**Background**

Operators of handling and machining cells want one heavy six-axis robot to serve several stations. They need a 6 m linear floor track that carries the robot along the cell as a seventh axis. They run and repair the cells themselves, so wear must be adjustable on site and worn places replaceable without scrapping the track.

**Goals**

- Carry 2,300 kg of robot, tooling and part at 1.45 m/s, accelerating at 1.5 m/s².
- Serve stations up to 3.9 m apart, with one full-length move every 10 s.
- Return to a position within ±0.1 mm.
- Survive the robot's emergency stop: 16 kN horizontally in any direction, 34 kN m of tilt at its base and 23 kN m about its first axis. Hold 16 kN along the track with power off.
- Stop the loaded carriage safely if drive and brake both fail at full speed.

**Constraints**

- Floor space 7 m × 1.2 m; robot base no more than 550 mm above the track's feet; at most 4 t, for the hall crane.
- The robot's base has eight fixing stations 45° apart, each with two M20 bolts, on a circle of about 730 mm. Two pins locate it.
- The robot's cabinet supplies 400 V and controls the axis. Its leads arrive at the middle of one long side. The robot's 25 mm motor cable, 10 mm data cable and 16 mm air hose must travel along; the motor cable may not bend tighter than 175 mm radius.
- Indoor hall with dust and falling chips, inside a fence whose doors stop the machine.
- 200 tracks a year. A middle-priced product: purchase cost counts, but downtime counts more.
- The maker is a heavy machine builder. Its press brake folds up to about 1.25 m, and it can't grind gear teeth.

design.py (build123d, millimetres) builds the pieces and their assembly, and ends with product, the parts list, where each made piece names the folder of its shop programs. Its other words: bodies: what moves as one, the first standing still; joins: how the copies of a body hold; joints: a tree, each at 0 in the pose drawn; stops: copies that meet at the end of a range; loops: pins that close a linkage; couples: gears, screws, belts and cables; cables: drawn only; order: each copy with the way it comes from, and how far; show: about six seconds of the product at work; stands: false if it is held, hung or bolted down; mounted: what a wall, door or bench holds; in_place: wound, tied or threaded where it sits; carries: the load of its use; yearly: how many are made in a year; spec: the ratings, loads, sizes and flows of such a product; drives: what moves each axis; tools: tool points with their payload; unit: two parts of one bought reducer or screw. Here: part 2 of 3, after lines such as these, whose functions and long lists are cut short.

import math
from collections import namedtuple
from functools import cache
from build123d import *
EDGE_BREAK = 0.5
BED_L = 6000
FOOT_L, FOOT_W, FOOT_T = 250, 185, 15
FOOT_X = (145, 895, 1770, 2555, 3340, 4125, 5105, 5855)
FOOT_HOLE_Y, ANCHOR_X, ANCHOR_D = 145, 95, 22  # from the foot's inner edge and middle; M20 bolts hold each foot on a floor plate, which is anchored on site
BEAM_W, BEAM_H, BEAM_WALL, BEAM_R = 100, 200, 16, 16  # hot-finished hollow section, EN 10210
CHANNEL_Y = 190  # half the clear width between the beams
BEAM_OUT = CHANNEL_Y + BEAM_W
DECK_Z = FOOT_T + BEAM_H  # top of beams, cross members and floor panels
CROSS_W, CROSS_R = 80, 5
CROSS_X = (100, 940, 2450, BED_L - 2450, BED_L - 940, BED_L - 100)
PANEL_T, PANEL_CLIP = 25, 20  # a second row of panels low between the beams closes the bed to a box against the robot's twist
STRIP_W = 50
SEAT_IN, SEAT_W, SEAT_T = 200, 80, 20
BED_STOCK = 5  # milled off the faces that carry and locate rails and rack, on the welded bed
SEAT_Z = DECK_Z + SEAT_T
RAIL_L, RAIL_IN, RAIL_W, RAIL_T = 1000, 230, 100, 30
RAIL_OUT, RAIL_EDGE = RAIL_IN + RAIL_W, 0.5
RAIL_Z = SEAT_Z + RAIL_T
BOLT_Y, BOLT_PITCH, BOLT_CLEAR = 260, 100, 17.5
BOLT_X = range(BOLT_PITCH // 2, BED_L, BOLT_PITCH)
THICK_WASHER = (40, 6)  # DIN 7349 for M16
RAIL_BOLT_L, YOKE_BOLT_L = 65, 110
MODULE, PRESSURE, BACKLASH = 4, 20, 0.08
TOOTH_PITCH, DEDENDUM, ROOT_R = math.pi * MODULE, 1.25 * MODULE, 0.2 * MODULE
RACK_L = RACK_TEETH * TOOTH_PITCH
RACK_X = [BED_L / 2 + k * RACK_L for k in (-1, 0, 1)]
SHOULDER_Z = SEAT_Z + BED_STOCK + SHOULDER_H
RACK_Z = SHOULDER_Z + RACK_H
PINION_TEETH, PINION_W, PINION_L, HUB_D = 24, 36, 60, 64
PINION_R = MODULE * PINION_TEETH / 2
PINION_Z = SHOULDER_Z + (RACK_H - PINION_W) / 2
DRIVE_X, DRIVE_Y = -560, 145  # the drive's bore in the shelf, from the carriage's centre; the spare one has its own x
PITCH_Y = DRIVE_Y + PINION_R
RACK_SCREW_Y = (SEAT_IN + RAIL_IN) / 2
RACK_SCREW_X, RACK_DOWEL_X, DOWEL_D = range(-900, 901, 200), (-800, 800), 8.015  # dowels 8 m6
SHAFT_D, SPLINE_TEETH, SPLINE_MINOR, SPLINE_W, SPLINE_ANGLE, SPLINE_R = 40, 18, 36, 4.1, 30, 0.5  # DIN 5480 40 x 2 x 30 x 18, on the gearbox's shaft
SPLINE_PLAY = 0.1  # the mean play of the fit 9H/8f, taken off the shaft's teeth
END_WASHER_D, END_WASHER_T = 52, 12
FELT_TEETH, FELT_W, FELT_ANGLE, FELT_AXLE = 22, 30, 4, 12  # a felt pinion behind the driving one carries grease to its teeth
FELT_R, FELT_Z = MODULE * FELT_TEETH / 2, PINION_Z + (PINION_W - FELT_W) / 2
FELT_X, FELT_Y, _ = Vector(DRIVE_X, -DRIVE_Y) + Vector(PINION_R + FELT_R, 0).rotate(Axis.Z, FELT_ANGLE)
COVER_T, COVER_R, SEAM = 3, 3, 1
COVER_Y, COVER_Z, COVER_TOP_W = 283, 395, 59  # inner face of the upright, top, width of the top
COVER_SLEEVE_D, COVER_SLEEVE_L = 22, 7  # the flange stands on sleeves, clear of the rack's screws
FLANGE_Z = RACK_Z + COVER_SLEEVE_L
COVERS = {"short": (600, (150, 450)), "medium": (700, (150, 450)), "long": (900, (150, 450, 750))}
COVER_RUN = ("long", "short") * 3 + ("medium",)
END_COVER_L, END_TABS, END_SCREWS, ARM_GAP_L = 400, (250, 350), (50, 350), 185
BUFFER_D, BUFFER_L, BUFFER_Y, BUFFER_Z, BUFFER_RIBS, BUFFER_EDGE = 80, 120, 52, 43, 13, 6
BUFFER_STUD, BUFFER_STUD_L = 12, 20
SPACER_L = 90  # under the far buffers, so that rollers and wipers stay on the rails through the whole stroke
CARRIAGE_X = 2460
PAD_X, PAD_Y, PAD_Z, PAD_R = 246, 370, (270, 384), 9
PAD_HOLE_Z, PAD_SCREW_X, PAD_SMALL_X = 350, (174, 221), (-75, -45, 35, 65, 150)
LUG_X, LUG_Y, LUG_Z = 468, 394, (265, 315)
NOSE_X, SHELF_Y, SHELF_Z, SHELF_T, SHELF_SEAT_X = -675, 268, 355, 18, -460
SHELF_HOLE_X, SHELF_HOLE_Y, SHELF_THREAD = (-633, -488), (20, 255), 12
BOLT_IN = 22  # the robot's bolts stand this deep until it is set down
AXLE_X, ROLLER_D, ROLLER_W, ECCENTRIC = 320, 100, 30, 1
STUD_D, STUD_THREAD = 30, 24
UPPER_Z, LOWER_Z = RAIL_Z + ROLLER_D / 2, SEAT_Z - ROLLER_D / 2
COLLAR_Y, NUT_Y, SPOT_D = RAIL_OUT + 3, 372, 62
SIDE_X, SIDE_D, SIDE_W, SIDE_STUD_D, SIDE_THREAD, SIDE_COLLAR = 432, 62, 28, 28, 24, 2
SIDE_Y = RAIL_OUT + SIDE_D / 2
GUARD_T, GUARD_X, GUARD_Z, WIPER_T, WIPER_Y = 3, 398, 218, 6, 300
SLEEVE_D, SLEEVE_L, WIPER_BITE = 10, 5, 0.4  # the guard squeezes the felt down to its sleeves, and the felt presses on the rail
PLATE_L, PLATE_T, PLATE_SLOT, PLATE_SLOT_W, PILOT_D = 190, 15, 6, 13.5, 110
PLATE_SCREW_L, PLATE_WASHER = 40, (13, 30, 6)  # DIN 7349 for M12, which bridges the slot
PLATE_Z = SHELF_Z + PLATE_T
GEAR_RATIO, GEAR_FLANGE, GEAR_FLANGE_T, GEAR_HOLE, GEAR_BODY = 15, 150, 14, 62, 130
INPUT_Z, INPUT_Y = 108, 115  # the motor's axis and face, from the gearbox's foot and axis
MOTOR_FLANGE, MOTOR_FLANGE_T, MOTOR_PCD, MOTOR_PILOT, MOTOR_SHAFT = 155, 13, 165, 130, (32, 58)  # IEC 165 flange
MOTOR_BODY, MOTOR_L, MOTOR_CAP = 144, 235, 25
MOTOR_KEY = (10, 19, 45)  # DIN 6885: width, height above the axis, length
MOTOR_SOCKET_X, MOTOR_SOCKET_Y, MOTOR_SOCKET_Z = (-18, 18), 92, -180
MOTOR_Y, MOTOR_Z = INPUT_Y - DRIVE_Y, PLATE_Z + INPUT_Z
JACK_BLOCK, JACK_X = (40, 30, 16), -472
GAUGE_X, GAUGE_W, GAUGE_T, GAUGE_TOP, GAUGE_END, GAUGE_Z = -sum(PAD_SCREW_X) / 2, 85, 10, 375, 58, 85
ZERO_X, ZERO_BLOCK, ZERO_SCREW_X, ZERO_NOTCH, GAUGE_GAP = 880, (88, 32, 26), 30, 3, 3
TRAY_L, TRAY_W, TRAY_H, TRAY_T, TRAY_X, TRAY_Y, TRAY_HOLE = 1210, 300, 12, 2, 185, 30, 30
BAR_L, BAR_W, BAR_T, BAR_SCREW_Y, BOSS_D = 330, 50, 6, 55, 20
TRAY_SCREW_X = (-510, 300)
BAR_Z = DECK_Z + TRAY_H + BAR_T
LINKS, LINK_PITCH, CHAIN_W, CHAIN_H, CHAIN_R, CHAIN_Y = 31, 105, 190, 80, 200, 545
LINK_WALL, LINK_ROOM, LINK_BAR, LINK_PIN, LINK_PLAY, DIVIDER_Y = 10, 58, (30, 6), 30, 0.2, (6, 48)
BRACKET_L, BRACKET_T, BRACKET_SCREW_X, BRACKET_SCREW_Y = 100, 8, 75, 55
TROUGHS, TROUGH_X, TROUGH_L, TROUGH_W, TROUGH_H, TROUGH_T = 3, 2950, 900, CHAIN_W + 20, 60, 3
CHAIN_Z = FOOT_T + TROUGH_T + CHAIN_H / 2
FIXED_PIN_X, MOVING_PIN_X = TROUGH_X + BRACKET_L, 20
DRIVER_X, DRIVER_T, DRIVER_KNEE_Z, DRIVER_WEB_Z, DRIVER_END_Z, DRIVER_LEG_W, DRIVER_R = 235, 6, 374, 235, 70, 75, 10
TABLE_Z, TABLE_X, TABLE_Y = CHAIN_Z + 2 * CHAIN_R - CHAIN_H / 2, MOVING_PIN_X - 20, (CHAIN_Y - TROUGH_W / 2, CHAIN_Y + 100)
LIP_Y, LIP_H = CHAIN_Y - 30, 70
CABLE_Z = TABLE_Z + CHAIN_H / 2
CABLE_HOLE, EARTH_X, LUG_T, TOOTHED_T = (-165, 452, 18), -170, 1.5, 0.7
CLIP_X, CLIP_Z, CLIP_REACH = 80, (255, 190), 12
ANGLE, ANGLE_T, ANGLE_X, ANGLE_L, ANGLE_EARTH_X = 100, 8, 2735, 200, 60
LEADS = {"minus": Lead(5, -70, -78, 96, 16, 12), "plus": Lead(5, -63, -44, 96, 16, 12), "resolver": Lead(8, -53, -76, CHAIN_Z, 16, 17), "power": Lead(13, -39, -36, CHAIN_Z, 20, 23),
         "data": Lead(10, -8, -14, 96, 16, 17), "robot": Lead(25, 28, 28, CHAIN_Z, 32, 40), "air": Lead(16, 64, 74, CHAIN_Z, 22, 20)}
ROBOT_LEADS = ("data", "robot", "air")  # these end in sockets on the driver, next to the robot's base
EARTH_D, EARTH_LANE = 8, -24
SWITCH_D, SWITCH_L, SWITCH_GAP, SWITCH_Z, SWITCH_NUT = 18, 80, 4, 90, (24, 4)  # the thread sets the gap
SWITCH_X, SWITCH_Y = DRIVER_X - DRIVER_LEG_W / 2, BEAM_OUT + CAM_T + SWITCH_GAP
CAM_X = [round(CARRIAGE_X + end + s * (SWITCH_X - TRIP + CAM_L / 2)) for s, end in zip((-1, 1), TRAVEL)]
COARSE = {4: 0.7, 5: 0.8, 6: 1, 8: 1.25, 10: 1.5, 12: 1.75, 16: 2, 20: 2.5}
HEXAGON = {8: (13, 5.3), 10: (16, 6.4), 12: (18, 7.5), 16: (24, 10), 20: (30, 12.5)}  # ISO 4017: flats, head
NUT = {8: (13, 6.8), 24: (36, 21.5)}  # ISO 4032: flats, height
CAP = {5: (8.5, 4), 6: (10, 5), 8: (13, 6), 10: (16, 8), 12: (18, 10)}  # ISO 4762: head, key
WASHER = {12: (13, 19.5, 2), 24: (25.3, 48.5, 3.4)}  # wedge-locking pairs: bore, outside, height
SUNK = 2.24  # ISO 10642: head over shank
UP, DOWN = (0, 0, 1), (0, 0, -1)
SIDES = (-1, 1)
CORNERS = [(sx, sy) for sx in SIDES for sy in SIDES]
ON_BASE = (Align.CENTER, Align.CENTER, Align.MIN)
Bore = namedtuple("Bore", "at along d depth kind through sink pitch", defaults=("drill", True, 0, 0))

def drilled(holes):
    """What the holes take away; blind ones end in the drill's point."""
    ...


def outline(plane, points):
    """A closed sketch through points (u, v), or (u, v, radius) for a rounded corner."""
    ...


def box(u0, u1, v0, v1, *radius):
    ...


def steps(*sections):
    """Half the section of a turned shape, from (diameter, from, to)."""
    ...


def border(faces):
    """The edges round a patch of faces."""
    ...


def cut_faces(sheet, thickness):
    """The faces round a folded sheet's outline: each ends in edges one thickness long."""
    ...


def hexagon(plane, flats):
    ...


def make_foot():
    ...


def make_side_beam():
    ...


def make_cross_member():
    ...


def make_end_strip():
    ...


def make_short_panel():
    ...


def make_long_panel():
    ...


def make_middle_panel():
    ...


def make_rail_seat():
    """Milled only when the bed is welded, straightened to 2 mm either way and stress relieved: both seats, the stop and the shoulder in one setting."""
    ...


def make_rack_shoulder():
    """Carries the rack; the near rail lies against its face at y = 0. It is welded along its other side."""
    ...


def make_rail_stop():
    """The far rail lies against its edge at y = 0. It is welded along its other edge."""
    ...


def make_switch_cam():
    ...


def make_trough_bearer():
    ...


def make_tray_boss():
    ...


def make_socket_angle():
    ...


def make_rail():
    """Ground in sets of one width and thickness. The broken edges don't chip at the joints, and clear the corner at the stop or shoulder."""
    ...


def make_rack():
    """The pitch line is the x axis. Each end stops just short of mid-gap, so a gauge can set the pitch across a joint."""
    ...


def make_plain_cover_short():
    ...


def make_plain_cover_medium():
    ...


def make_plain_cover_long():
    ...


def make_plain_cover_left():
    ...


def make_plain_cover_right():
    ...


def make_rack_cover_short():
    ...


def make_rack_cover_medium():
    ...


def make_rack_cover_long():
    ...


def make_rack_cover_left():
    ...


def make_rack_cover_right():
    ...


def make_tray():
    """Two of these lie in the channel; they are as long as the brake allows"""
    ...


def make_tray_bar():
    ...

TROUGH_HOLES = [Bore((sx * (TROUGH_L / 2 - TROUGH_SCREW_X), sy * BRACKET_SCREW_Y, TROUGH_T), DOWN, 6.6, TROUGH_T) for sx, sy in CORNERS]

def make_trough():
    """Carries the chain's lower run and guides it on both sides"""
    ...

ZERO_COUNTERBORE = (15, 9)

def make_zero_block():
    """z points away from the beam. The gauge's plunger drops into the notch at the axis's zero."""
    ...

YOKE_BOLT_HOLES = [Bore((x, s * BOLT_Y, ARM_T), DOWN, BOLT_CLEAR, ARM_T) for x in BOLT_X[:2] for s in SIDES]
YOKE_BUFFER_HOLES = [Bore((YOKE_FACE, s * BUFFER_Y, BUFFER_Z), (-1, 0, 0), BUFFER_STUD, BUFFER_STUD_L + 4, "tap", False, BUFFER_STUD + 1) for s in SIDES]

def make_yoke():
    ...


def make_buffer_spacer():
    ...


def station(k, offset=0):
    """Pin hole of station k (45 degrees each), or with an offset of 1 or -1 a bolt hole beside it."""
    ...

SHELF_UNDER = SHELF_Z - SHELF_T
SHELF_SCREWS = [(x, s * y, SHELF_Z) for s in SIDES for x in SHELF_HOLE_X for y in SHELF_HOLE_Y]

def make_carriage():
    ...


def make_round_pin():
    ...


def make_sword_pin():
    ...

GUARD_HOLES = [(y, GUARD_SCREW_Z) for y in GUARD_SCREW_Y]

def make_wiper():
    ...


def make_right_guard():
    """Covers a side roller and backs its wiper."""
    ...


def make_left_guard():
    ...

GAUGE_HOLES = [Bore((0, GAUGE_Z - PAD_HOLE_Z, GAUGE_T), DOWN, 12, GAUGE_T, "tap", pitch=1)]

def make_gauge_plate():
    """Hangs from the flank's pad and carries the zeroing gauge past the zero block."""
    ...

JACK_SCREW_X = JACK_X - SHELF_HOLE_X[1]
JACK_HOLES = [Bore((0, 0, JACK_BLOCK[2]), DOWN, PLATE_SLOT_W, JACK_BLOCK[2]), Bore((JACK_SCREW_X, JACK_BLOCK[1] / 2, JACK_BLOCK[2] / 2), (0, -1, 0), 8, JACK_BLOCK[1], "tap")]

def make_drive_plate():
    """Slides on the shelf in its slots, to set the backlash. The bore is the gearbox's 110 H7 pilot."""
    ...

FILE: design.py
def make_jack_block():
    """Its screw pushes the drive plate toward the rack to set the backlash; the plate's four screws then hold the setting."""
    with BuildPart() as block:
        with Locations((JACK_SCREW_X / 2 - 1, 0)):
            Box(*JACK_BLOCK, align=ON_BASE)
        add(drilled(JACK_HOLES), mode=Mode.SUBTRACT)
    return block.part


def gear_outline(teeth, backlash):
    """Involute teeth, the first on the x axis."""
    pitch = MODULE * teeth / 2
    base, root, tip = pitch * math.cos(math.radians(PRESSURE)), pitch - DEDENDUM, pitch + MODULE

    def half_tooth(r):
        """Half the angle that a tooth takes up at radius r."""
        angle, working = math.acos(min(base / r, 1)), math.radians(PRESSURE)
        return (TOOTH_PITCH - 2 * backlash) / 4 / pitch + math.tan(working) - working - math.tan(angle) + angle

    def polar(r, angle):
        return r * math.cos(angle), r * math.sin(angle)

    radii, step = [base + (tip - base) * (k / 5) ** 1.5 for k in range(6)], 2 * math.pi / teeth
    foot = half_tooth(base) + 1.5 / root  # where the root's fillet ends
    with BuildSketch() as sketch:
        with BuildLine():
            for k in range(teeth):
                rise, fall = ([polar(r, k * step + s * half_tooth(r)) for r in radii] for s in SIDES)
                for s, flank in zip(SIDES, (rise, fall)):
                    Spline(flank)
                    ThreePointArc(flank[0], polar(root + 0.55, k * step + s * (half_tooth(base) + 0.5 / root)), polar(root, k * step + s * foot))
                ThreePointArc(rise[-1], polar(tip, k * step), fall[-1])
                Line(polar(root, k * step + foot), polar(root, (k + 1) * step - foot))
        make_face()
    return sketch.sketch


def spline_outline(tip, *tip_radius, play=0):
    """Corners of the spline's teeth, each thinner by play."""
    slope, root = math.tan(math.radians(SPLINE_ANGLE)), SPLINE_MINOR / 2 - 0.5
    tooth = [(Vector(r, s * ((SPLINE_W - play) / 2 - (r - SPLINE_MINOR / 2) * slope)), tip_radius * (r == tip)) for s, r in ((-1, root), (-1, tip), (1, tip), (1, root))]
    return [(*tuple(p.rotate(Axis.Z, 360 * k / SPLINE_TEETH))[:2], *radius) for k in range(SPLINE_TEETH) for p, radius in tooth]


def make_pinion():
    """The spline bears about 25 MPa at the motor's peak torque and 53 MPa under the brake's full grip."""
    # It slides on wet with anaerobic retaining compound, which fills the flanks' play; the end screw clamps the hub against the shaft's shoulder.
    with BuildPart() as pinion:
        extrude(gear_outline(PINION_TEETH, BACKLASH), PINION_W, dir=UP)
        revolve(outline(Plane.XZ, [(0, PINION_W), (HUB_D / 2 + 1, PINION_W), (HUB_D / 2, PINION_W + 1), (HUB_D / 2, PINION_L - 1), (HUB_D / 2 - 1, PINION_L), (0, PINION_L)]), Axis.Z)
        add(drilled([Bore((0, 0, PINION_L), DOWN, SPLINE_MINOR, PINION_L, sink=SHAFT_D + 2)]), mode=Mode.SUBTRACT)
        extrude(outline(Plane.XY, spline_outline(SHAFT_D / 2, SPLINE_R)), PINION_L, dir=UP, mode=Mode.SUBTRACT)
    return pinion.part


def make_end_washer():
    with BuildPart() as washer:
        Cylinder(END_WASHER_D / 2, END_WASHER_T, align=ON_BASE)
        Hole(13.5 / 2)
    return washer.part


# ---------------------------------------------------------------- chain driver

DRIVER_OUT, LIP_X = PAD_Y + DRIVER_T, -DRIVER_X - 2 * DRIVER_T
TABLE_FOLD_Y = PAD_Y + TABLE_Z - DRIVER_KNEE_Z  # two folds of 45 degrees lead from the pad to the table
DRIVER_BOLT_HOLES = [Bore((s * x, DRIVER_OUT, PAD_HOLE_Z), (0, -1, 0), 11, DRIVER_T) for s in SIDES for x in PAD_SCREW_X]
CLIP_HOLES = [Bore((x, DRIVER_OUT, z), (0, -1, 0), 5, DRIVER_T, "tap") for s in SIDES for x, z in zip((s * CLIP_X, s * SWITCH_X - CLIP_REACH), CLIP_Z)]
MOVING_HOLES = [Bore((MOVING_PIN_X - BRACKET_SCREW_X, CHAIN_Y + s * BRACKET_SCREW_Y, TABLE_Z), DOWN, 6, DRIVER_T, "tap") for s in SIDES]
DRIVER_HOLES = [
    *CLIP_HOLES, *MOVING_HOLES,
    Bore((EARTH_X, CHAIN_Y + EARTH_LANE, TABLE_Z), DOWN, 6, DRIVER_T, "tap"),
    *[Bore((s * SWITCH_X, DRIVER_OUT, SWITCH_Z), (0, -1, 0), SWITCH_D, DRIVER_T, "tap", pitch=1) for s in SIDES],
    *[Bore((LIP_X, CHAIN_Y + LEADS[k].y, CABLE_Z), (1, 0, 0), LEADS[k].thread, DRIVER_T, "tap", pitch=1.5) for k in ROBOT_LEADS],
]


def make_chain_driver():
    """Its table carries the chain's moving end, its lip the robot's sockets, and its two legs the overtravel switches."""
    t, r, corner, gap = DRIVER_T, DRIVER_R, DRIVER_T * math.tan(math.radians(22.5)), DRIVER_X - DRIVER_LEG_W
    section = [(PAD_Y, DRIVER_END_Z), (PAD_Y, DRIVER_KNEE_Z, 2 * t), (TABLE_FOLD_Y, TABLE_Z, 2 * t), (TABLE_Y[1], TABLE_Z),
               (TABLE_Y[1], TABLE_Z - t), (TABLE_FOLD_Y + corner, TABLE_Z - t, t), (DRIVER_OUT, DRIVER_KNEE_Z - corner, t), (DRIVER_OUT, DRIVER_END_Z)]
    lip = [(1 - DRIVER_X, TABLE_Z), (LIP_X + t, TABLE_Z, t), (LIP_X + t, TABLE_Z + LIP_H), (LIP_X, TABLE_Z + LIP_H), (LIP_X, TABLE_Z - t, 2 * t), (1 - DRIVER_X, TABLE_Z - t)]
    with BuildPart() as driver:
        extrude(outline(Plane.YZ, section), DRIVER_X, both=True)
        extrude(outline(Plane.XZ.offset(-PAD_Y), box(-gap, gap, 0, DRIVER_WEB_Z, r)), -t, mode=Mode.SUBTRACT)
        extrude(outline(Plane.XY.offset(TABLE_Z), box(TABLE_X, DRIVER_X + 2 * r, TABLE_Y[0], TABLE_Y[1] + 2 * r, r)), -t, mode=Mode.SUBTRACT)
        extrude(outline(Plane.XZ.offset(-TABLE_Y[1]), lip), TABLE_Y[1] - LIP_Y)
        chamfer([edge for edge in border(cut_faces(driver, t)) if not math.isclose(edge.center().Y, LIP_Y)], EDGE_BREAK)  # all but the lip's inner side
        add(drilled([*DRIVER_BOLT_HOLES, *DRIVER_HOLES, Bore((*CABLE_HOLE[:2], TABLE_Z), DOWN, CABLE_HOLE[2], t)]), mode=Mode.SUBTRACT)
    return driver.part


# ---------------------------------------------------------------- bought units

SHAFT_END = PINION_Z + 1 - PLATE_Z
SHAFT_SHOULDER = PINION_Z + PINION_L - PLATE_Z
GEAR_TOP, NECK_END = INPUT_Z + GEAR_BODY / 2, SHAFT_SHOULDER + 9
OUTPUT = [(SHAFT_D - 0.4, SHAFT_END, SHAFT_SHOULDER), (50, SHAFT_SHOULDER, INPUT_Z - 24), (96, INPUT_Z - 24, INPUT_Z - 5.5), (45, INPUT_Z - 5.5, GEAR_TOP - 12)]
INPUT = [(10, 30, 49), (24, 49, 53), (52, 53, INPUT_Y - 6)]
MOTOR_BOLTS = [(sx * MOTOR_PCD / math.sqrt(8), sy * MOTOR_PCD / math.sqrt(8)) for sx, sy in CORNERS]
ROTOR = [(20, 8 - MOTOR_L - MOTOR_CAP, 14 - MOTOR_L - MOTOR_CAP), (36, 14 - MOTOR_L - MOTOR_CAP, -MOTOR_L + 2), (30, -MOTOR_L + 2, -200), (104, -200, -192), (35, -192, -175), (88, -175, -40), (40, -40, 0)]


def room(sections, play):
    """The hollow that a stepped shaft turns in."""
    return [(d + 2 * play, a - play, b + play) for d, a, b in sections]


def make_gearbox_case():
    """z is the output axis, z = 0 the mounting face; the motor comes from +y."""
    motor_side = Plane.XZ.offset(-INPUT_Y).shift_origin((0, INPUT_Y, INPUT_Z))
    with BuildPart() as case:
        revolve(steps((70, NECK_END, -12), (PILOT_D - 0.03, -12, 0), (GEAR_BODY - 6, 0, INPUT_Z), (100, INPUT_Z, GEAR_TOP + 5)), Axis.Z)
        with BuildSketch():
            RectangleRounded(GEAR_FLANGE, GEAR_FLANGE, 12)
            with GridLocations(2 * GEAR_HOLE, 2 * GEAR_HOLE, 2, 2):
                Circle(5.5, mode=Mode.SUBTRACT)
        extrude(amount=GEAR_FLANGE_T)
        with BuildSketch(Plane.XY.offset(INPUT_Z)) as body:
            Rectangle(GEAR_BODY, GEAR_BODY)
            chamfer(body.vertices(), 28)
        extrude(amount=GEAR_BODY / 2, both=True)
        with BuildSketch(motor_side):
            Circle(52)
        extrude(amount=INPUT_Y - GEAR_BODY / 2 + 25)
        with BuildSketch(motor_side):
            RectangleRounded(MOTOR_FLANGE, MOTOR_FLANGE, 14)
            with Locations(*MOTOR_BOLTS):
                Circle(5, mode=Mode.SUBTRACT)
        extrude(amount=15)
        with Locations(motor_side):
            Cylinder(MOTOR_PILOT / 2, 4.5, align=ON_BASE, mode=Mode.SUBTRACT)
        for d, a, b in room(OUTPUT[1:], 0.05):
            with Locations((0, 0, a)):
                Cylinder(d / 2, b - a, align=ON_BASE, mode=Mode.SUBTRACT)
        for d, a, b in [(14, 20, 49), *room(INPUT[1:], 0.05), (42, INPUT_Y - 7, INPUT_Y)]:
            with Locations(Plane((0, a, INPUT_Z), z_dir=(0, 1, 0))):
                Cylinder(d / 2, b - a, align=ON_BASE, mode=Mode.SUBTRACT)
    return case.part


def make_gearbox_output():
    tip = OUTPUT[0][0] / 2
    lead_in = [(0, SHAFT_END), (tip - 2, SHAFT_END), (tip + 1, SHAFT_END + 3), (tip + 1, SHAFT_SHOULDER), (0, SHAFT_SHOULDER)]
    with BuildPart() as shaft:
        extrude(outline(Plane.XY.offset(SHAFT_END), spline_outline(tip, play=SPLINE_PLAY)), SHAFT_SHOULDER - SHAFT_END, dir=UP)
        revolve(outline(Plane.XZ, lead_in), Axis.Z, mode=Mode.INTERSECT)
        revolve(steps(*OUTPUT[1:]), Axis.Z)
        add(drilled([Bore((0, 0, SHAFT_END), UP, 12, 28, "tap", False)]), mode=Mode.SUBTRACT)
    return shaft.part


def make_gearbox_input():
    """The hypoid pinion, with the keyed hub that takes the motor's shaft."""
    with BuildPart() as shaft:
        revolve(steps(*INPUT), Axis.Z)
        with Locations((0, 0, INPUT_Y - MOTOR_SHAFT[1] - 1)):
            Cylinder(MOTOR_SHAFT[0] / 2, MOTOR_SHAFT[1], align=ON_BASE, mode=Mode.SUBTRACT)
            Box(MOTOR_KEY[1] + 0.3, MOTOR_KEY[0], MOTOR_SHAFT[1], align=(Align.MIN, Align.CENTER, Align.MIN), mode=Mode.SUBTRACT)
    return shaft.part


def make_felt_pinion():
    with BuildPart() as felt:
        extrude(gear_outline(FELT_TEETH, 0.2), FELT_W, dir=UP)
        Hole(FELT_AXLE / 2 + 0.05)
    return felt.part


def make_felt_axle():
    """Screws into the shelf from below; the grease comes down its bore and out into the felt. z = 0 is the felt's underside."""
    shoulder, top = SHELF_UNDER - FELT_Z, SHELF_Z - FELT_Z
    with BuildPart() as axle:
        revolve(steps((24, -3, -0.1), (FELT_AXLE, -0.1, FELT_W + 0.1), (18, FELT_W + 0.1, shoulder), (FELT_AXLE, shoulder, top)), Axis.Z)
        extrude(hexagon(Plane.XY.offset(-3), 13), -5)
        add(drilled([Bore((0, 0, top), DOWN, 8, 11), Bore((0, 0, top), DOWN, 3, top - FELT_W / 2 + 3), Bore((FELT_AXLE, 0, FELT_W / 2), (-1, 0, 0), 2.5, 2 * FELT_AXLE)]), mode=Mode.SUBTRACT)
    return axle.part


def make_lubricator():
    """Gas-driven grease cartridge on a stem; it screws into the felt pinion's axle, and is changed by hand from above."""
    with BuildPart() as cartridge:
        revolve(steps((8, -8, 0), (12, 0, 36), (43, 48, 120), (30, 120, 130)), Axis.Z)
        extrude(hexagon(Plane.XY.offset(120), 32), 10)
        add(drilled([Bore((0, 0, -8), UP, 3, 50)]), mode=Mode.SUBTRACT)
    return cartridge.part


def make_motor_stator():
    """Housing with winding, brake coil, resolver and two M23 sockets; the shaft points along z, and y is up."""
    with BuildPart() as motor:
        with BuildSketch():
            RectangleRounded(MOTOR_FLANGE, MOTOR_FLANGE, 14)
            with Locations(*MOTOR_BOLTS):
                Circle(5.5, mode=Mode.SUBTRACT)
        extrude(amount=-MOTOR_FLANGE_T)
        with BuildSketch(Plane.XY.offset(-MOTOR_FLANGE_T)) as body:
            Rectangle(MOTOR_BODY, MOTOR_BODY)
            chamfer(body.vertices(), 42)
        extrude(amount=MOTOR_FLANGE_T - MOTOR_L)
        revolve(steps((110, -MOTOR_L - MOTOR_CAP, -MOTOR_L), (MOTOR_PILOT - 0.03, -MOTOR_L, 3.5)), Axis.Z)
        chamfer(motor.edges().group_by(Axis.Z)[0], 5)
        for x in MOTOR_SOCKET_X:
            with Locations((x, MOTOR_SOCKET_Y - 14, MOTOR_SOCKET_Z + 30)):
                Box(28, 56, 30)
            with Locations((x, MOTOR_SOCKET_Y, MOTOR_SOCKET_Z)):
                Cylinder(11.5, 15, align=ON_BASE)
        for d, a, b in [*room(ROTOR, 0.05), (MOTOR_SHAFT[0] + 1, 0, 4)]:
            with Locations((0, 0, a)):
                Cylinder(d / 2, b - a, align=ON_BASE, mode=Mode.SUBTRACT)
    return motor.part


def make_motor_rotor():
    """Shaft with resolver rotor, brake disc and magnet core."""
    with BuildPart() as rotor:
        revolve(steps(*ROTOR, (MOTOR_SHAFT[0], 0, MOTOR_SHAFT[1])), Axis.Z)
        chamfer(rotor.edges().group_by(Axis.Z)[-1], 1)
        with BuildSketch(Plane.YZ):
            with Locations((0, MOTOR_SHAFT[1] / 2 + 2)):
                SlotOverall(MOTOR_KEY[2], MOTOR_KEY[0], rotation=90)
        extrude(amount=MOTOR_KEY[1])
    return rotor.part


# A stud roller, which a bearing maker supplies to these sizes: z = 0 is the collar's face, the stud points along z and the tyre lies below.
Roller = namedtuple("Roller", "d width collar collar_d journal stud thread grip length static_kn")
MAIN_ROLLER = Roller(ROLLER_D, ROLLER_W, COLLAR_Y - RAIL_OUT, 58, 45, STUD_D, STUD_THREAD, NUT_Y - COLLAR_Y, 67, 95)
SIDE_ROLLER = Roller(SIDE_D, SIDE_W, SIDE_COLLAR, 40, 32, SIDE_STUD_D, SIDE_THREAD, LUG_Z[1] - LUG_Z[0], 77, 58)


def roller_stud(r, eccentric=0):
    top, bottom = -r.collar, -r.collar - r.width
    with BuildPart() as stud:
        revolve(steps((r.stud - 0.02, 0, r.grip - 4), (r.thread, r.grip - 1, r.length - 1), (r.thread - 2, r.length - 0.5, r.length)), Axis.Z)
        with Locations((eccentric, 0, 0)):
            add(Solid.revolve(steps((r.collar_d, bottom - 1, bottom + 2), (r.journal, bottom + 2, top - 2), (r.collar_d, top - 2, 0)).face(), 360, Axis.Z))
        with Locations((0, 0, r.length)):
            Box(12, 12, 6, align=ON_BASE)  # the square for the holding wrench
            Cylinder(3, 9, align=ON_BASE)  # grease nipple
    return stud.part


def roller_tyre(r):
    top, bottom, recess, bore = -r.collar, -r.collar - r.width, r.collar_d / 2 + 0.2, r.journal / 2 + 0.03
    section = [(recess, top), (r.d / 2, top, 1.5), (r.d / 2, bottom, 1.5), (recess, bottom), (recess, bottom + 2.05), (bore, bottom + 2.05), (bore, top - 2.05), (recess, top - 2.05)]
    with BuildPart() as tyre:
        revolve(outline(Plane.XZ, section), Axis.Z)
    return tyre.part


def make_buffer():
    r, rib = BUFFER_D / 2, (BUFFER_L - BUFFER_EDGE) / BUFFER_RIBS
    with BuildPart() as buffer:
        with BuildSketch(Plane.XZ):
            with BuildLine():
                Polyline((r - 3, BUFFER_L - BUFFER_EDGE), (r - 3, BUFFER_L - 3), (r - BUFFER_EDGE, BUFFER_L), (0, BUFFER_L), (0, -BUFFER_STUD_L), (BUFFER_STUD / 2, -BUFFER_STUD_L), (BUFFER_STUD / 2, 0), (r - 3, 0))
                for k in range(BUFFER_RIBS):
                    ThreePointArc((r - 3, k * rib), (r, (k + 0.5) * rib), (r - 3, (k + 1) * rib))
            make_face()
        revolve(axis=Axis.Z)
    return buffer.part


def chain_cheeks(x0, x1, pin_x, outer):
    """A pair of side plates from x0 to x1, rounded about the pin: outer ones have the bores, inner ones the pins."""
    y = CHAIN_W / 2 - (LINK_WALL if outer else 2 * LINK_WALL)
    with BuildPart() as cheeks:
        with BuildSketch(Plane.XZ.offset(y)):
            with Locations(((x0 + x1) / 2, 0)):
                Rectangle(abs(x1 - x0), CHAIN_H)
            with Locations((pin_x, 0)):
                Circle(CHAIN_H / 2)
                if outer:
                    Circle((LINK_PIN + LINK_PLAY) / 2, mode=Mode.SUBTRACT)
        extrude(amount=LINK_WALL if outer else LINK_WALL - LINK_PLAY)
        if not outer:
            with Locations(Plane.XZ.offset(y).shift_origin((pin_x, -y, 0))):
                Cylinder(LINK_PIN / 2, 2 * LINK_WALL, align=ON_BASE)
        mirror(about=Plane.XZ)
    return cheeks.part

def make_chain_link():
    """Two side bands, and a pair of snap-open stays with dividers between them."""
    inside, (stay_w, stay_t) = CHAIN_W - 4 * LINK_WALL, LINK_BAR
    with BuildPart() as link:
        with BuildSketch(Plane.XZ):
            with Locations((LINK_PITCH / 2, 0)):
                Rectangle(stay_w, CHAIN_H)
            with Locations((0, 0), (LINK_PITCH, 0)):
                Circle(CHAIN_H / 2 + 1, mode=Mode.SUBTRACT)
        extrude(amount=CHAIN_W / 2, both=True)
        with Locations((LINK_PITCH / 2, 0)):
            Box(LINK_PITCH, inside, CHAIN_H, mode=Mode.SUBTRACT)
            with Locations(*[(0, 0, s * (LINK_ROOM + stay_t) / 2) for s in SIDES]):
                Box(stay_w, inside, stay_t)
            with Locations(*[(0, y) for y in DIVIDER_Y]):
                Box(stay_w / 2, 4, LINK_ROOM)
        add(chain_cheeks(0, LINK_PITCH / 2, 0, True))
        add(chain_cheeks(LINK_PITCH / 2, LINK_PITCH, LINK_PITCH, False))
    return link.part


def chain_bracket(outer):
    """An end of the chain, screwed down through its floor; the cables are tied to its comb."""
    start, floor, inside, comb = CHAIN_H / 2 + 2, -CHAIN_H / 2, CHAIN_W / 2 - 2 * LINK_WALL, -LEADS["robot"].d / 2
    with BuildPart() as bracket:
        extrude(outline(Plane.XY.offset(floor), box(start, BRACKET_L, -CHAIN_W / 2, CHAIN_W / 2)), CHAIN_H, dir=UP)
        extrude(outline(Plane.XY.offset(floor + BRACKET_T), box(0, BRACKET_L - BRACKET_T, -inside, inside)), CHAIN_H, dir=UP, mode=Mode.SUBTRACT)
        extrude(outline(Plane.XY.offset(comb), box(0, BRACKET_L, -inside, inside)), CHAIN_H, dir=UP, mode=Mode.SUBTRACT)
        with Locations((BRACKET_L, 0, comb)):
            with GridLocations(0, 14, 1, 10):
                Box(3 * BRACKET_T, 5, 20, mode=Mode.SUBTRACT)
        add(chain_cheeks(0, start + 1, 0, outer))
        add(drilled([Bore((BRACKET_SCREW_X, s * BRACKET_SCREW_Y, floor + BRACKET_T), DOWN, 6.6, BRACKET_T) for s in SIDES]), mode=Mode.SUBTRACT)
    return bracket.part


def make_gauge():
    """Zeroing cartridge, M12 x 1; its plunger is drawn back."""
    reach = PAD_Y + GAUGE_T - BEAM_OUT - ZERO_BLOCK[2] - GAUGE_GAP
    with BuildPart() as gauge:
        revolve(steps((4, -reach, 8 - reach), (10, 8 - reach, -GAUGE_T - 6), (12, -GAUGE_T - 6, 0), (13, 0, 14)), Axis.Z)
        extrude(hexagon(Plane.XY, 17), 6)
    return gauge.part


def make_switch():
    """Inductive barrel switch, M18 x 1; z = 0 is its sensing face."""
    with BuildPart() as switch:
        revolve(steps((SWITCH_D - 1.5, 0, 2), (SWITCH_D, 2, SWITCH_L - 8), (SWITCH_D - 2, SWITCH_L - 8, SWITCH_L)), Axis.Z)
    return switch.part


def make_switch_nut():
    with BuildPart() as lock:
        extrude(hexagon(Plane.XY, SWITCH_NUT[0]), SWITCH_NUT[1])
        Hole(SWITCH_D / 2)
    return lock.part


def make_clip():
    """P-clip for a 5 mm cable; z = 0 is its back."""
    with BuildPart() as clip:
        with BuildSketch(Plane.YZ):
            with Locations((-CLIP_REACH, -4)):
                Circle(4)
            with Locations((-CLIP_REACH / 2 + 3, -0.75)):
                Rectangle(CLIP_REACH + 6, 1.5)
            with Locations((-CLIP_REACH, -4)):
                Circle(2.5, mode=Mode.SUBTRACT)
        extrude(amount=6, both=True)
        Hole(2.75)
    return clip.part


def motor_plug(cable):
    """M23 cable plug; its nut screws on over z = 0 to 10."""
    with BuildPart() as plug:
        revolve(steps((20, -52, -38), (25, -38, -8), (28, -8, 10)), Axis.Z)
        Cylinder(11.5, 10, align=ON_BASE, mode=Mode.SUBTRACT)
        with Locations((0, 0, -52)):
            Cylinder(cable / 2, 25, align=ON_BASE, mode=Mode.SUBTRACT)
    return plug.part


def panel_socket(name):
    """Screws into its plate from the front; the lead enters its gland at the back."""
    lead = LEADS[name]
    with BuildPart() as socket:
        revolve(steps((lead.thread - 2, -26, -8), (lead.thread, -8, 0), (lead.face, 0, 20)), Axis.Z)
        extrude(hexagon(Plane.XY, max(lead.thread + 4, lead.face + 1)), 4)
        with Locations((0, 0, 10)):
            Cylinder(lead.face / 2 - 1.5, 10, align=ON_BASE, mode=Mode.SUBTRACT)
        with Locations((0, 0, -26)):
            Cylinder(lead.d / 2, 20, align=ON_BASE, mode=Mode.SUBTRACT)
        if name == "air":
            Hole(5)
    return socket.part


def sleeve(bore, d, length):
    with BuildPart() as ring:
        Cylinder(d / 2, length, align=ON_BASE)
        Hole(bore / 2)
    return ring.part


def make_cable_bush():
    """Lines the driver's cable hole; z = 0 is the table's top."""
    r = CABLE_HOLE[2] / 2
    with BuildPart() as bush:
        section = [(r - 3, 2, 1), (r + 3, 2, 1), (r + 3, 0), (r, 0), (r, -DRIVER_T), (r + 0.6, -DRIVER_T), (r - 1, -DRIVER_T - 3), (r - 3, -DRIVER_T - 3, 1)]
        revolve(outline(Plane.XZ, section), Axis.Z)
    return bush.part


BARREL_R = EARTH_D / 2 + 1.3


def make_earth_lug():
    """Crimp ring terminal for M6; the barrel points along x."""
    with BuildPart() as lug:
        with BuildSketch():
            Circle(6.5)
            with Locations((10, 0)):
                Rectangle(14, 7)
            Circle(3.2, mode=Mode.SUBTRACT)
        extrude(amount=LUG_T)
        with BuildSketch(Plane.YZ.offset(13)):
            with Locations((0, BARREL_R)):
                Circle(BARREL_R)
                Circle(EARTH_D / 2 + 0.1, mode=Mode.SUBTRACT)
        extrude(amount=12)
    return lug.part


def make_earth_washer():
    """DIN 6798 A for M6, pressed flat."""
    with BuildPart() as lock:
        with BuildSketch():
            Circle(5.5)
            Circle(3.2, mode=Mode.SUBTRACT)
            with PolarLocations(5.2, 12):
                Rectangle(1.8, 0.4, mode=Mode.SUBTRACT)
        extrude(amount=TOOTHED_T)
    return lock.part


def shank(d, length, *head):
    return outline(Plane.XZ, [(0, -length), (d / 2 - 0.6, -length), (d / 2, 0.6 - length), *head])


def chamfered(flats, low, high, both=False):
    """The cone that trims a hexagon's corners."""
    r, drop = flats / 2, 0.06 * flats
    foot = [(r, low), (1.16 * r, low + drop)] if both else [(1.16 * r, low)]
    return outline(Plane.XZ, [(0, low), *foot, (1.16 * r, high - drop), (r, high), (0, high)])


@cache
def hex_bolt(d, length, washer=None):
    """washer: (diameter, thickness) of a captive one; z = 0 is then its underside."""
    (flats, head), (across, lift) = HEXAGON[d], washer or (0, 0)
    with BuildPart() as bolt:
        extrude(hexagon(Plane.XY.offset(lift), flats), head)
        revolve(chamfered(flats, lift, lift + head), Axis.Z, mode=Mode.INTERSECT)
        top = [(across / 2, 0), (across / 2, lift), (0, lift)] if washer else [(0, 0)]
        revolve(shank(d, length - lift, (d / 2, 0), *top), Axis.Z)
    return bolt.part


@cache
def cap_screw(d, length):
    head, key = CAP[d]
    with BuildPart() as screw:
        revolve(shank(d, length, (d / 2, 0), (head / 2, 0), (head / 2, 0.9 * d), (head / 2 - 0.1 * d, d), (0, d)), Axis.Z)
        extrude(hexagon(Plane.XY.offset(d), key), -0.55 * d, mode=Mode.SUBTRACT)
    return screw.part


@cache
def button_screw(length):
    """ISO 7380, M6."""
    with BuildPart() as screw:
        revolve(shank(6, length, (3, 0), (5.25, 0), (5.25, 0.5), (4.5, 2.4, 2), (2.1, 3.3), (0, 3.3)), Axis.Z)
        extrude(hexagon(Plane.XY.offset(3.3), 4), -2.1, mode=Mode.SUBTRACT)
    return screw.part


@cache
def sunk_screw(d, length):
    with BuildPart() as screw:
        revolve(shank(d, length, (d / 2, (1 - SUNK) * d / 2), (SUNK * d / 2, 0), (0, 0)), Axis.Z)
        extrude(hexagon(Plane.XY, {4: 2.5, 5: 3, 6: 4}[d]), -0.44 * d, mode=Mode.SUBTRACT)
    return screw.part


@cache
def nut(d):
    flats, height = NUT[d]
    with BuildPart() as part:
        extrude(hexagon(Plane.XY, flats), height)
        revolve(chamfered(flats, 0, height, both=True), Axis.Z, mode=Mode.INTERSECT)
        Hole(d / 2)
    return part.part


@cache
def washer(d):
    bore, across, thick = WASHER[d]
    with BuildPart() as part:
        Cylinder(across / 2, thick, align=ON_BASE)
        Hole(bore / 2)
    return part.part


def pull_dowel(d, length):
    """ISO 8735: the thread in its top draws it out."""
    with BuildPart() as pin:
        Cylinder(d / 2, length, align=ON_BASE)
        chamfer(pin.edges().filter_by(GeomType.CIRCLE), d / 10)
        add(drilled([Bore((0, 0, length), DOWN, 5, 8, "tap", False)]), mode=Mode.SUBTRACT)
    return pin.part


def stud(d, length):
    with BuildPart() as rod:
        revolve(shank(d, length, (d / 2, 0), (0, 0)), Axis.Z)
    return rod.part


# ---------------------------------------------------------------- places


def facing(at, z_dir, x_dir=None):
    return Plane(at, x_dir=x_dir, z_dir=z_dir).location


def chain_pins(flat):
    """The chain's pins when its lower run is flat mm long: along the trough, round the loop and back toward the carriage."""

    def spot(s):
        turn = min(max((s - flat) / CHAIN_R, 0), math.pi)
        x = FIXED_PIN_X + min(s, flat) + CHAIN_R * math.sin(turn) - max(s - flat - math.pi * CHAIN_R, 0)
        return x, CHAIN_Y, CHAIN_Z + CHAIN_R * (1 - math.cos(turn))

    s, pins = 0, [spot(0)]
    for _ in range(LINKS):
        s += LINK_PITCH
        for _ in range(6):
            s += LINK_PITCH - math.dist(spot(s), pins[-1])
        pins.append(spot(s))
    return pins


def chain_at(travel):
    """Pins, each link's heading and each joint's bend, with the carriage at that travel."""
    flat = LINKS * LINK_PITCH / 2
    for _ in range(10):
        flat += (CARRIAGE_X + MOVING_PIN_X + travel - chain_pins(flat)[-1][0]) / 2
    pins = chain_pins(flat)
    headings = [math.degrees(math.atan2(abs(b[2] - a[2]), b[0] - a[0])) for a, b in zip(pins, pins[1:])]
    return pins, headings, [b - a for a, b in zip([0, *headings], [*headings, 180])]


PINS, HEADINGS, BENDS = chain_at(0)
CAR = Pos(CARRIAGE_X, 0, 0)
HALF_TURN = Rot(0, 0, 180)
ENDS = (Pos(0, 0, RAIL_Z), Pos(BED_L, 0, RAIL_Z) * HALF_TURN)
COVER_X = [END_COVER_L + sum(COVERS[k][0] for k in COVER_RUN[:n]) for n in range(len(COVER_RUN))]
MIDDLE_FIXINGS = [at + x for at, k in zip(COVER_X, COVER_RUN) for x in COVERS[k][1]]
TAB_X = [*END_TABS, *MIDDLE_FIXINGS, *(BED_L - x for x in END_TABS)]
COVER_SCREW_X = [*END_SCREWS, *MIDDLE_FIXINGS, *(BED_L - x for x in END_SCREWS)]
COVER_SLEEVES = [Pos(x + (x // 2000 - 1) * (RACK_L - 2000), -RACK_SCREW_Y, RACK_Z) for x in COVER_SCREW_X]
TRAYS = [Pos(TRAY_X + (k + 0.5) * TRAY_L, TRAY_Y, DECK_Z) * Rot(0, 0, 180 * k) for k in range(2)]
BOSSES_X = sorted((tray * Pos(x, 0, 0)).position.X for tray in TRAYS for x in TRAY_SCREW_X)
BARS_X = (BOSSES_X[0], *BOSSES_X[2:])
BEARERS_X = [ANGLE_X + ANGLE / 2, *(TROUGH_X + k * TROUGH_L for k in range(TROUGHS + 1))]
TROUGH_PLACES = [Pos(TROUGH_X + (k + 0.5) * TROUGH_L, CHAIN_Y, FOOT_T) for k in range(TROUGHS)]
TROUGH_SCREWS = [place * Pos(h.at) for place in TROUGH_PLACES for h in TROUGH_HOLES][2:]
BRACKETS = [Pos(pin) * HALF_TURN for pin in (PINS[0], PINS[-1])]
BUFFER_SEATS = [end * facing(h.at, (1, 0, 0), UP) for end in ENDS for h in YOKE_BUFFER_HOLES]
SWITCHES = [CAR * facing((s * SWITCH_X, SWITCH_Y, SWITCH_Z), (0, 1, 0), (1, 0, 0)) for s in SIDES]
CLIPS = [CAR * facing(h.at, h.along, (1, 0, 0) if h.at[2] == CLIP_Z[0] else UP) for h in CLIP_HOLES]
ROBOT_BOLTS = [(4, -1), (4, 1), (2, 1), (0, 1), (0, -1), (7, -1), (6, 1)]  # parked loose until a robot is set down
GAP_OFFSET = (RACK_X[0] - RACK_L / 2 - CARRIAGE_X - DRIVE_X) % TOOTH_PITCH  # from the pinion's axis to the rack's next gap
GEARBOX = CAR * Pos(DRIVE_X, -DRIVE_Y, PLATE_Z)
PINION_TURN = math.degrees(GAP_OFFSET / PINION_R) - 90
OUTPUT_SHAFT = GEARBOX * Rot(0, 0, PINION_TURN)
FELT = CAR * Pos(FELT_X, FELT_Y, FELT_Z)
FELT_TURN = FELT_ANGLE + 180 + ((FELT_ANGLE - PINION_TURN) * PINION_TEETH + 180) / FELT_TEETH
SHAFT_TIP = OUTPUT_SHAFT * facing((0, 0, PINION_Z - PLATE_Z - END_WASHER_T), DOWN)
MOTOR = CAR * Pos(DRIVE_X, MOTOR_Y, MOTOR_Z) * Rot(90, 0, 0)
GAUGE_PLATE = CAR * Pos(GAUGE_X, -PAD_Y, PAD_HOLE_Z) * Rot(90, 0, 0)
ZERO = Pos(ZERO_X, -BEAM_OUT, GAUGE_Z) * Rot(90, 0, 0)
PLATE_WASHERS = [CAR * Pos(x, y, PLATE_Z) for x, y, _ in SHELF_SCREWS[:4]]
JACK = CAR * Pos(SHELF_HOLE_X[1], SHELF_HOLE_Y[0], SHELF_Z)
UPPER = [CAR * facing((sx * AXLE_X, sy * COLLAR_Y, UPPER_Z), (0, sy, 0), (sx, 0, 0)) for sx, sy in CORNERS]
LOWER = [CAR * facing((sx * AXLE_X, sy * COLLAR_Y, LOWER_Z), (0, sy, 0), (sx, 0, 0)) for sx, sy in CORNERS]
DATUM_SIDE, FLOATING_SIDE = ([CAR * facing((sx * SIDE_X, sy * SIDE_Y, LUG_Z[0]), UP, (sx, 0, 0)) for sx in SIDES] for sy in SIDES)
TYRES = [*UPPER, *(p * Pos(ECCENTRIC, 0, 0) for p in LOWER)]
SIDE_TYRES = [*DATUM_SIDE, *(p * Pos(ECCENTRIC, 0, 0) for p in FLOATING_SIDE)]
EARTHS = [Pos(ANGLE_X + ANGLE_EARTH_X, CHAIN_Y + EARTH_LANE, FOOT_T + ANGLE_T), CAR * Pos(EARTH_X, CHAIN_Y + EARTH_LANE, TABLE_Z)]


def panel_places(*bays):
    """The deck's panels, then those of the underside."""
    return [Pos(sum(CROSS_X[k:k + 2]) / 2, 0, z) for z in (DECK_Z - PANEL_T, FOOT_T) for k in bays]


def plain_covers(size):
    return [Pos(x, COVER_Y, RAIL_Z) for x, k in zip(COVER_X, COVER_RUN) if k == size]


def rack_covers(size):
    return [Pos(x + COVERS[k][0], -COVER_Y, FLANGE_Z) * HALF_TURN for x, k in zip(COVER_X, COVER_RUN) if k == size]


def copies(piece, places):
    return [place * piece for place in places]


def socket_places(name):
    """On the angle; the robot's leads have a second socket on the driver's lip."""
    y = CHAIN_Y + LEADS[name].y
    points = [(ANGLE_X, y, LEADS[name].z), (CARRIAGE_X + LIP_X, y, CABLE_Z)]
    return [facing(at, (-1, 0, 0), UP) for at in points[:1 + (name in ROBOT_LEADS)]]


if __name__ == "__main__":
    assembly = Compound(children=[
        *copies(make_foot(), [Pos(x, s * CHANNEL_Y, 0) * Rot(0, 0, 90 - 90 * s) for s in SIDES for x in FOOT_X]),  # Foot
        *copies(make_side_beam(), [Pos(BED_L / 2, s * (CHANNEL_Y + BEAM_W / 2), FOOT_T + BEAM_H / 2) * Rot(0, 0, 90 + 90 * s) for s in SIDES]),  # Side beam
        *copies(make_cross_member(), [Pos(x, 0, FOOT_T + BEAM_H / 2) for x in CROSS_X]),  # Cross member
        *copies(make_end_strip(), [Pos(x + s * (CROSS_W + STRIP_W) / 2, 0, DECK_Z - PANEL_T) for s, x in zip(SIDES, CROSS_X[::5])]),  # End strip
        *copies(make_short_panel(), panel_places(0, 4)),  # Short panel
        *copies(make_long_panel(), panel_places(1, 3)),  # Long panel
        *copies(make_middle_panel(), panel_places(2)),  # Middle panel
        *copies(make_rail_seat(), [Pos(BED_L / 2, s * SEAT_IN, DECK_Z) * Rot(0, 0, 90 - 90 * s) for s in SIDES]),  # Rail seat
        Pos(BED_L / 2, -RAIL_IN, SEAT_Z + BED_STOCK) * make_rack_shoulder(),  # Rack shoulder-1
        Pos(BED_L / 2, RAIL_IN, SEAT_Z + BED_STOCK) * HALF_TURN * make_rail_stop(),  # Rail stop-1
        *copies(make_tray_boss(), [Pos(x, TRAY_Y + s * BAR_SCREW_Y, DECK_Z) for x in BOSSES_X for s in SIDES]),  # Tray boss
        *copies(make_switch_cam(), [Pos(x, BEAM_OUT, SWITCH_Z) for x in CAM_X]),  # Switch cam
        *copies(make_trough_bearer(), [Pos(x, 0, 0) for x in BEARERS_X]),  # Trough bearer
        Pos(ANGLE_X, CHAIN_Y, FOOT_T) * make_socket_angle(),  # Socket angle-1
        Pos(FOOT_X[1], -CHANNEL_Y - FOOT_HOLE_Y, 55) * hex_bolt(20, 55),  # Levelling screw-1
        *copies(make_rail(), [Pos(x + RAIL_L / 2, s * RAIL_IN, SEAT_Z) * Rot(0, 0, 90 - 90 * s) for s in SIDES for x in range(0, BED_L, RAIL_L)]),  # Rail
        *copies(hex_bolt(16, RAIL_BOLT_L, THICK_WASHER), [Pos(x, s * BOLT_Y, RAIL_Z + COVER_T * (s > 0 and x in TAB_X)) for s in SIDES for x in BOLT_X[2:-2]]),  # Rail bolt
        *copies(make_rack(), [Pos(x, -PITCH_Y, SHOULDER_Z) for x in RACK_X]),  # Rack
        *copies(hex_bolt(10, 55), [Pos(at + x, -RACK_SCREW_Y, RACK_Z) for at in RACK_X for x in RACK_SCREW_X]),  # Rack screw
        *copies(pull_dowel(DOWEL_D, 60), [Pos(at + x, -RACK_SCREW_Y, SEAT_Z + BED_STOCK) for at in RACK_X for x in RACK_DOWEL_X]),  # Rack dowel
        Pos(0, COVER_Y, RAIL_Z) * make_plain_cover_left(),  # Plain cover left-1
        Pos(BED_L - END_COVER_L, COVER_Y, RAIL_Z) * make_plain_cover_right(),  # Plain cover right-1
        *copies(make_plain_cover_short(), plain_covers("short")),  # Plain cover short
        *copies(make_plain_cover_medium(), plain_covers("medium")),  # Plain cover medium
        *copies(make_plain_cover_long(), plain_covers("long")),  # Plain cover long
        Pos(END_COVER_L, -COVER_Y, FLANGE_Z) * HALF_TURN * make_rack_cover_left(),  # Rack cover left-1
        Pos(BED_L, -COVER_Y, FLANGE_Z) * HALF_TURN * make_rack_cover_right(),  # Rack cover right-1
        *copies(make_rack_cover_short(), rack_covers("short")),  # Rack cover short
        *copies(make_rack_cover_medium(), rack_covers("medium")),  # Rack cover medium
        *copies(make_rack_cover_long(), rack_covers("long")),  # Rack cover long
        *copies(sleeve(8.4, COVER_SLEEVE_D, COVER_SLEEVE_L), COVER_SLEEVES),  # Cover sleeve
        *copies(hex_bolt(8, 25, (22, 2)), [place * Pos(0, 0, COVER_SLEEVE_L + COVER_T) for place in COVER_SLEEVES]),  # Cover screw
        *copies(make_tray(), TRAYS),  # Tray
        *copies(make_tray_bar(), [Pos(x, TRAY_Y, DECK_Z + TRAY_H) for x in BARS_X]),  # Tray bar
        *copies(sunk_screw(6, 16), [Pos(x, TRAY_Y + s * BAR_SCREW_Y, BAR_Z) for x in BARS_X for s in SIDES]),  # Bar screw
        *copies(button_screw(10), [Pos(BOSSES_X[1], TRAY_Y + s * BAR_SCREW_Y, DECK_Z + TRAY_H) for s in SIDES]),  # Tray screw
        *copies(make_trough(), TROUGH_PLACES),  # Trough
        *copies(button_screw(12), TROUGH_SCREWS),  # Trough screw
        ZERO * make_zero_block(),  # Zero block-1
        *copies(cap_screw(8, 30), [ZERO * Pos(s * ZERO_SCREW_X, 0, ZERO_BLOCK[2] - ZERO_COUNTERBORE[1]) for s in SIDES]),  # Zero screw
        *copies(make_yoke(), ENDS),  # Yoke
        *copies(hex_bolt(16, YOKE_BOLT_L, THICK_WASHER), [end * Pos(h.at) for end in ENDS for h in YOKE_BOLT_HOLES]),  # Yoke bolt
        *copies(stud(BUFFER_STUD, 2 * BUFFER_STUD_L), [seat * Pos(0, 0, BUFFER_STUD_L) for seat in BUFFER_SEATS[2:]]),  # Spacer stud
        *copies(make_buffer_spacer(), BUFFER_SEATS[2:]),  # Buffer spacer
        *copies(make_buffer(), [*BUFFER_SEATS[:2], *(seat * Pos(0, 0, SPACER_L) for seat in BUFFER_SEATS[2:])]),  # Buffer
        *copies(panel_socket("power"), socket_places("power")),  # Power socket
        *copies(panel_socket("resolver"), socket_places("resolver")),  # Resolver socket
        *copies(panel_socket("plus"), socket_places("plus") + socket_places("minus")),  # Switch socket
        *copies(panel_socket("robot"), socket_places("robot")),  # Robot socket
        *copies(panel_socket("data"), socket_places("data")),  # Data socket
        *copies(panel_socket("air"), socket_places("air")),  # Air coupling
        *copies(make_earth_lug(), EARTHS),  # Earth lug
        *copies(make_earth_washer(), [p * Pos(0, 0, LUG_T) for p in EARTHS]),  # Earth lock washer
        *copies(cap_screw(6, 8), [p * Pos(0, 0, LUG_T + TOOTHED_T) for p in EARTHS]),  # Earth screw
        CAR * make_carriage(),  # Carriage-1
        CAR * Pos(station(3)) * make_round_pin(),  # Round pin-1
        CAR * Pos(station(7)) * Rot(0, 0, -45) * make_sword_pin(),  # Sword pin-1
        *copies(hex_bolt(20, 100), [CAR * Pos(station(*k)) * Pos(0, 0, 100 - BOLT_IN) for k in ROBOT_BOLTS]),  # Robot bolt
        *copies(roller_stud(MAIN_ROLLER), UPPER),  # Load roller stud
        *copies(roller_tyre(MAIN_ROLLER), TYRES[:4]),  # Load roller
        *copies(roller_stud(MAIN_ROLLER, ECCENTRIC), LOWER),  # Hold-down roller stud
        *copies(roller_tyre(MAIN_ROLLER), TYRES[4:]),  # Hold-down roller
        *copies(washer(STUD_THREAD), [p * Pos(0, 0, MAIN_ROLLER.grip) for p in UPPER + LOWER]),  # Roller washer
        *copies(nut(STUD_THREAD), [p * Pos(0, 0, MAIN_ROLLER.grip + WASHER[STUD_THREAD][2]) for p in UPPER + LOWER]),  # Roller nut
        *copies(roller_stud(SIDE_ROLLER), DATUM_SIDE),  # Datum roller stud
        *copies(roller_tyre(SIDE_ROLLER), SIDE_TYRES[:2]),  # Datum roller
        *copies(roller_stud(SIDE_ROLLER, ECCENTRIC), FLOATING_SIDE),  # Floating roller stud
        *copies(roller_tyre(SIDE_ROLLER), SIDE_TYRES[2:]),  # Floating roller
        *copies(washer(SIDE_THREAD), [p * Pos(0, 0, SIDE_ROLLER.grip) for p in DATUM_SIDE + FLOATING_SIDE]),  # Side washer
        *copies(nut(SIDE_THREAD), [p * Pos(0, 0, SIDE_ROLLER.grip + WASHER[SIDE_THREAD][2]) for p in DATUM_SIDE + FLOATING_SIDE]),  # Side nut
        *copies(make_wiper(), [CAR * Rot(0, 0, 90 - 90 * sy) * Pos(sx * (LUG_X + WIPER_T / 2) - WIPER_T / 2, 0, 0) for sx, sy in CORNERS]),  # Wiper
        *copies(sleeve(6.4, SLEEVE_D, SLEEVE_L), [CAR * facing((sx * LUG_X, sy * y, z), (sx, 0, 0)) for sx, sy in CORNERS for y, z in GUARD_HOLES]),  # Guard sleeve
        *copies(make_right_guard(), [CAR * Rot(0, 0, turn) * Pos(LUG_X + SLEEVE_L, 0, 0) for turn in (0, 180)]),  # Right guard
        *copies(make_left_guard(), [CAR * Rot(0, 0, turn) * Pos(LUG_X + SLEEVE_L, 0, 0) for turn in (0, 180)]),  # Left guard
        *copies(cap_screw(6, 20), [CAR * facing((sx * (LUG_X + SLEEVE_L + GUARD_T), sy * y, z), (sx, 0, 0)) for sx, sy in CORNERS for y, z in GUARD_HOLES]),  # Guard screw
        GAUGE_PLATE * make_gauge_plate(),  # Gauge plate-1
        *copies(hex_bolt(10, 30, (24, 2)), [GAUGE_PLATE * Pos(-x - GAUGE_X, 0, GAUGE_T) for x in PAD_SCREW_X]),  # Gauge plate screw
        GAUGE_PLATE * Pos(GAUGE_HOLES[0].at) * make_gauge(),  # Gauge-1
        *copies(make_switch(), SWITCHES),  # Overtravel switch
        *copies(make_switch_nut(), [place * Pos(0, 0, DRIVER_OUT - SWITCH_Y) for place in SWITCHES]),  # Switch nut
        CAR * Pos(*CABLE_HOLE[:2], TABLE_Z) * make_cable_bush(),  # Cable bush-1
        *copies(make_clip(), CLIPS),  # Cable clip
        *copies(cap_screw(5, 10), [place * facing((0, 0, -1.5), DOWN) for place in CLIPS]),  # Clip screw
        FELT * make_felt_axle(),  # Felt axle-1
        FELT * Rot(0, 0, FELT_TURN) * make_felt_pinion(),  # Felt pinion-1
        CAR * Pos(FELT_X, FELT_Y, SHELF_Z) * make_lubricator(),  # Lubricator-1
        CAR * Pos(DRIVE_X, -DRIVE_Y, SHELF_Z) * make_drive_plate(),  # Drive plate-1
        *copies(sleeve(*PLATE_WASHER), PLATE_WASHERS),  # Drive plate washer
        *copies(cap_screw(SHELF_THREAD, PLATE_SCREW_L), [place * Pos(0, 0, PLATE_WASHER[2]) for place in PLATE_WASHERS]),  # Drive plate screw
        GEARBOX * make_gearbox_case(),  # Gearbox case-1
        OUTPUT_SHAFT * make_gearbox_output(),  # Gearbox output-1
        GEARBOX * facing((0, 0, INPUT_Z), (0, 1, 0), (1, 0, 0)) * make_gearbox_input(),  # Gearbox input-1

        *copies(cap_screw(10, 25), [GEARBOX * Pos(sx * GEAR_HOLE, sy * GEAR_HOLE, GEAR_FLANGE_T) for sx, sy in CORNERS]),  # Gearbox screw
        OUTPUT_SHAFT * Pos(0, 0, PINION_Z - PLATE_Z) * make_pinion(),  # Pinion-1
        OUTPUT_SHAFT * Pos(0, 0, PINION_Z - PLATE_Z - END_WASHER_T) * make_end_washer(),  # End washer-1
        SHAFT_TIP * washer(12),  # Pinion washer-1
        SHAFT_TIP * Pos(0, 0, WASHER[12][2]) * hex_bolt(12, 35),  # Pinion screw-1
        JACK * make_jack_block(),  # Jack block-1
        JACK * Pos(0, 0, JACK_BLOCK[2]) * cap_screw(SHELF_THREAD, 35),  # Jack block screw-1
        JACK * facing((JACK_SCREW_X, 50 - SHELF_HOLE_Y[0], JACK_BLOCK[2] / 2), (0, 1, 0), (1, 0, 0)) * hex_bolt(8, 50),  # Jack screw-1
        JACK * facing((JACK_SCREW_X, JACK_BLOCK[1] / 2, JACK_BLOCK[2] / 2), (0, 1, 0), (1, 0, 0)) * nut(8),  # Jack nut-1
        MOTOR * make_motor_stator(),  # Motor stator-1
        MOTOR * make_motor_rotor(),  # Motor rotor-1
        *copies(cap_screw(10, 25), [MOTOR * facing((x, y, -MOTOR_FLANGE_T), DOWN) for x, y in MOTOR_BOLTS]),  # Motor screw
        MOTOR * Pos(MOTOR_SOCKET_X[0], MOTOR_SOCKET_Y, MOTOR_SOCKET_Z) * motor_plug(LEADS["power"].d),  # Power plug-1
        MOTOR * Pos(MOTOR_SOCKET_X[1], MOTOR_SOCKET_Y, MOTOR_SOCKET_Z) * motor_plug(LEADS["resolver"].d),  # Resolver plug-1
        CAR * make_chain_driver(),  # Chain driver-1
        *copies(cap_screw(10, 25), [CAR * facing(h.at, (0, 1, 0)) for h in DRIVER_BOLT_HOLES]),  # Driver screw
        BRACKETS[0] * chain_bracket(False),  # Fixed bracket-1
        BRACKETS[1] * chain_bracket(True),  # Moving bracket-1
        *copies(cap_screw(6, 20), [place * Pos(BRACKET_SCREW_X, s * BRACKET_SCREW_Y, BRACKET_T - CHAIN_H / 2) for place in BRACKETS for s in SIDES]),  # Bracket screw
        *copies(make_chain_link(), [Pos(pin) * Rot(0, -heading, 0) for pin, heading in zip(PINS, HEADINGS)]),  # Chain link
    ])


# ---------------------------------------------------------------- product


def named(piece, numbers):
    """Names of copies: all up to a count, or those listed."""
    return [f"{piece}-{n}" for n in (range(1, numbers + 1) if isinstance(numbers, int) else numbers)]


def made(piece, material, finish):
    return {piece: {"folder": piece.lower().replace(" ", "_"), "material": material, "finish": finish}}


def thread(male, d, start, end, pitch=None):
    return {"male": male, "d": d, "pitch": pitch or COARSE[d], "from": list(start), "to": list(end)}


def bought(name, material, finish, grams, *threads):
    return {"bought": name, "material": material, "finish": finish, "grams": grams, **({"threads": list(threads)} if threads else {})}


def washer_bolt(d, length, washer, grams, finish):
    name = f"hexagon bolt M{d} x {length} 10.9 with captive washer {washer[0]} x {washer[1]}"
    return bought(name, "bolt steel 23MnB4", finish, grams, thread(True, d, (0, 0, 0), (0, 0, washer[1] - length)))


def lock_washer(d, grams):
    return bought(f"wedge-locking washer pair M{d}, {' x '.join(map(str, WASHER[d]))}", "spring steel", "zinc steel", grams)


def roller(piece, r, kind, stud_grams, tyre_grams):
    name = f"sealed stud roller bearing {r.d} x {r.width}, shank {r.stud}, M{r.thread} x 1.5, {r.static_kn} kN static, {kind}"
    stud = bought(name, "bearing steel 100Cr6", "steel", stud_grams, thread(True, r.thread, (0, 0, r.grip - 1), (0, 0, r.length - 1), 1.5))
    return {f"{piece} roller stud": stud, f"{piece} roller": bought(name, "bearing steel 100Cr6", "steel", tyre_grams)}


def socket(name, lead, grams):
    size = LEADS[lead].thread
    return bought(f"{name}, with M{size} x 1.5 gland", "brass C360", "nickel", grams, thread(True, size, (0, 0, 0), (0, 0, -8), 1.5))


def put(copies, way, travel):
    return {"put": [copies] if isinstance(copies, str) else copies, "from": list(way), "travel": travel}


def alternately(piece, count, travel):
    """Copies that butt against each other go in as two sets."""
    return [put(named(piece, range(first, count + 1, 2)), UP, travel) for first in (1, 2)]


def on_carriage(*points):
    return [["carriage", [CARRIAGE_X + x, y, z], list(way)] for (x, y, z), way in points]
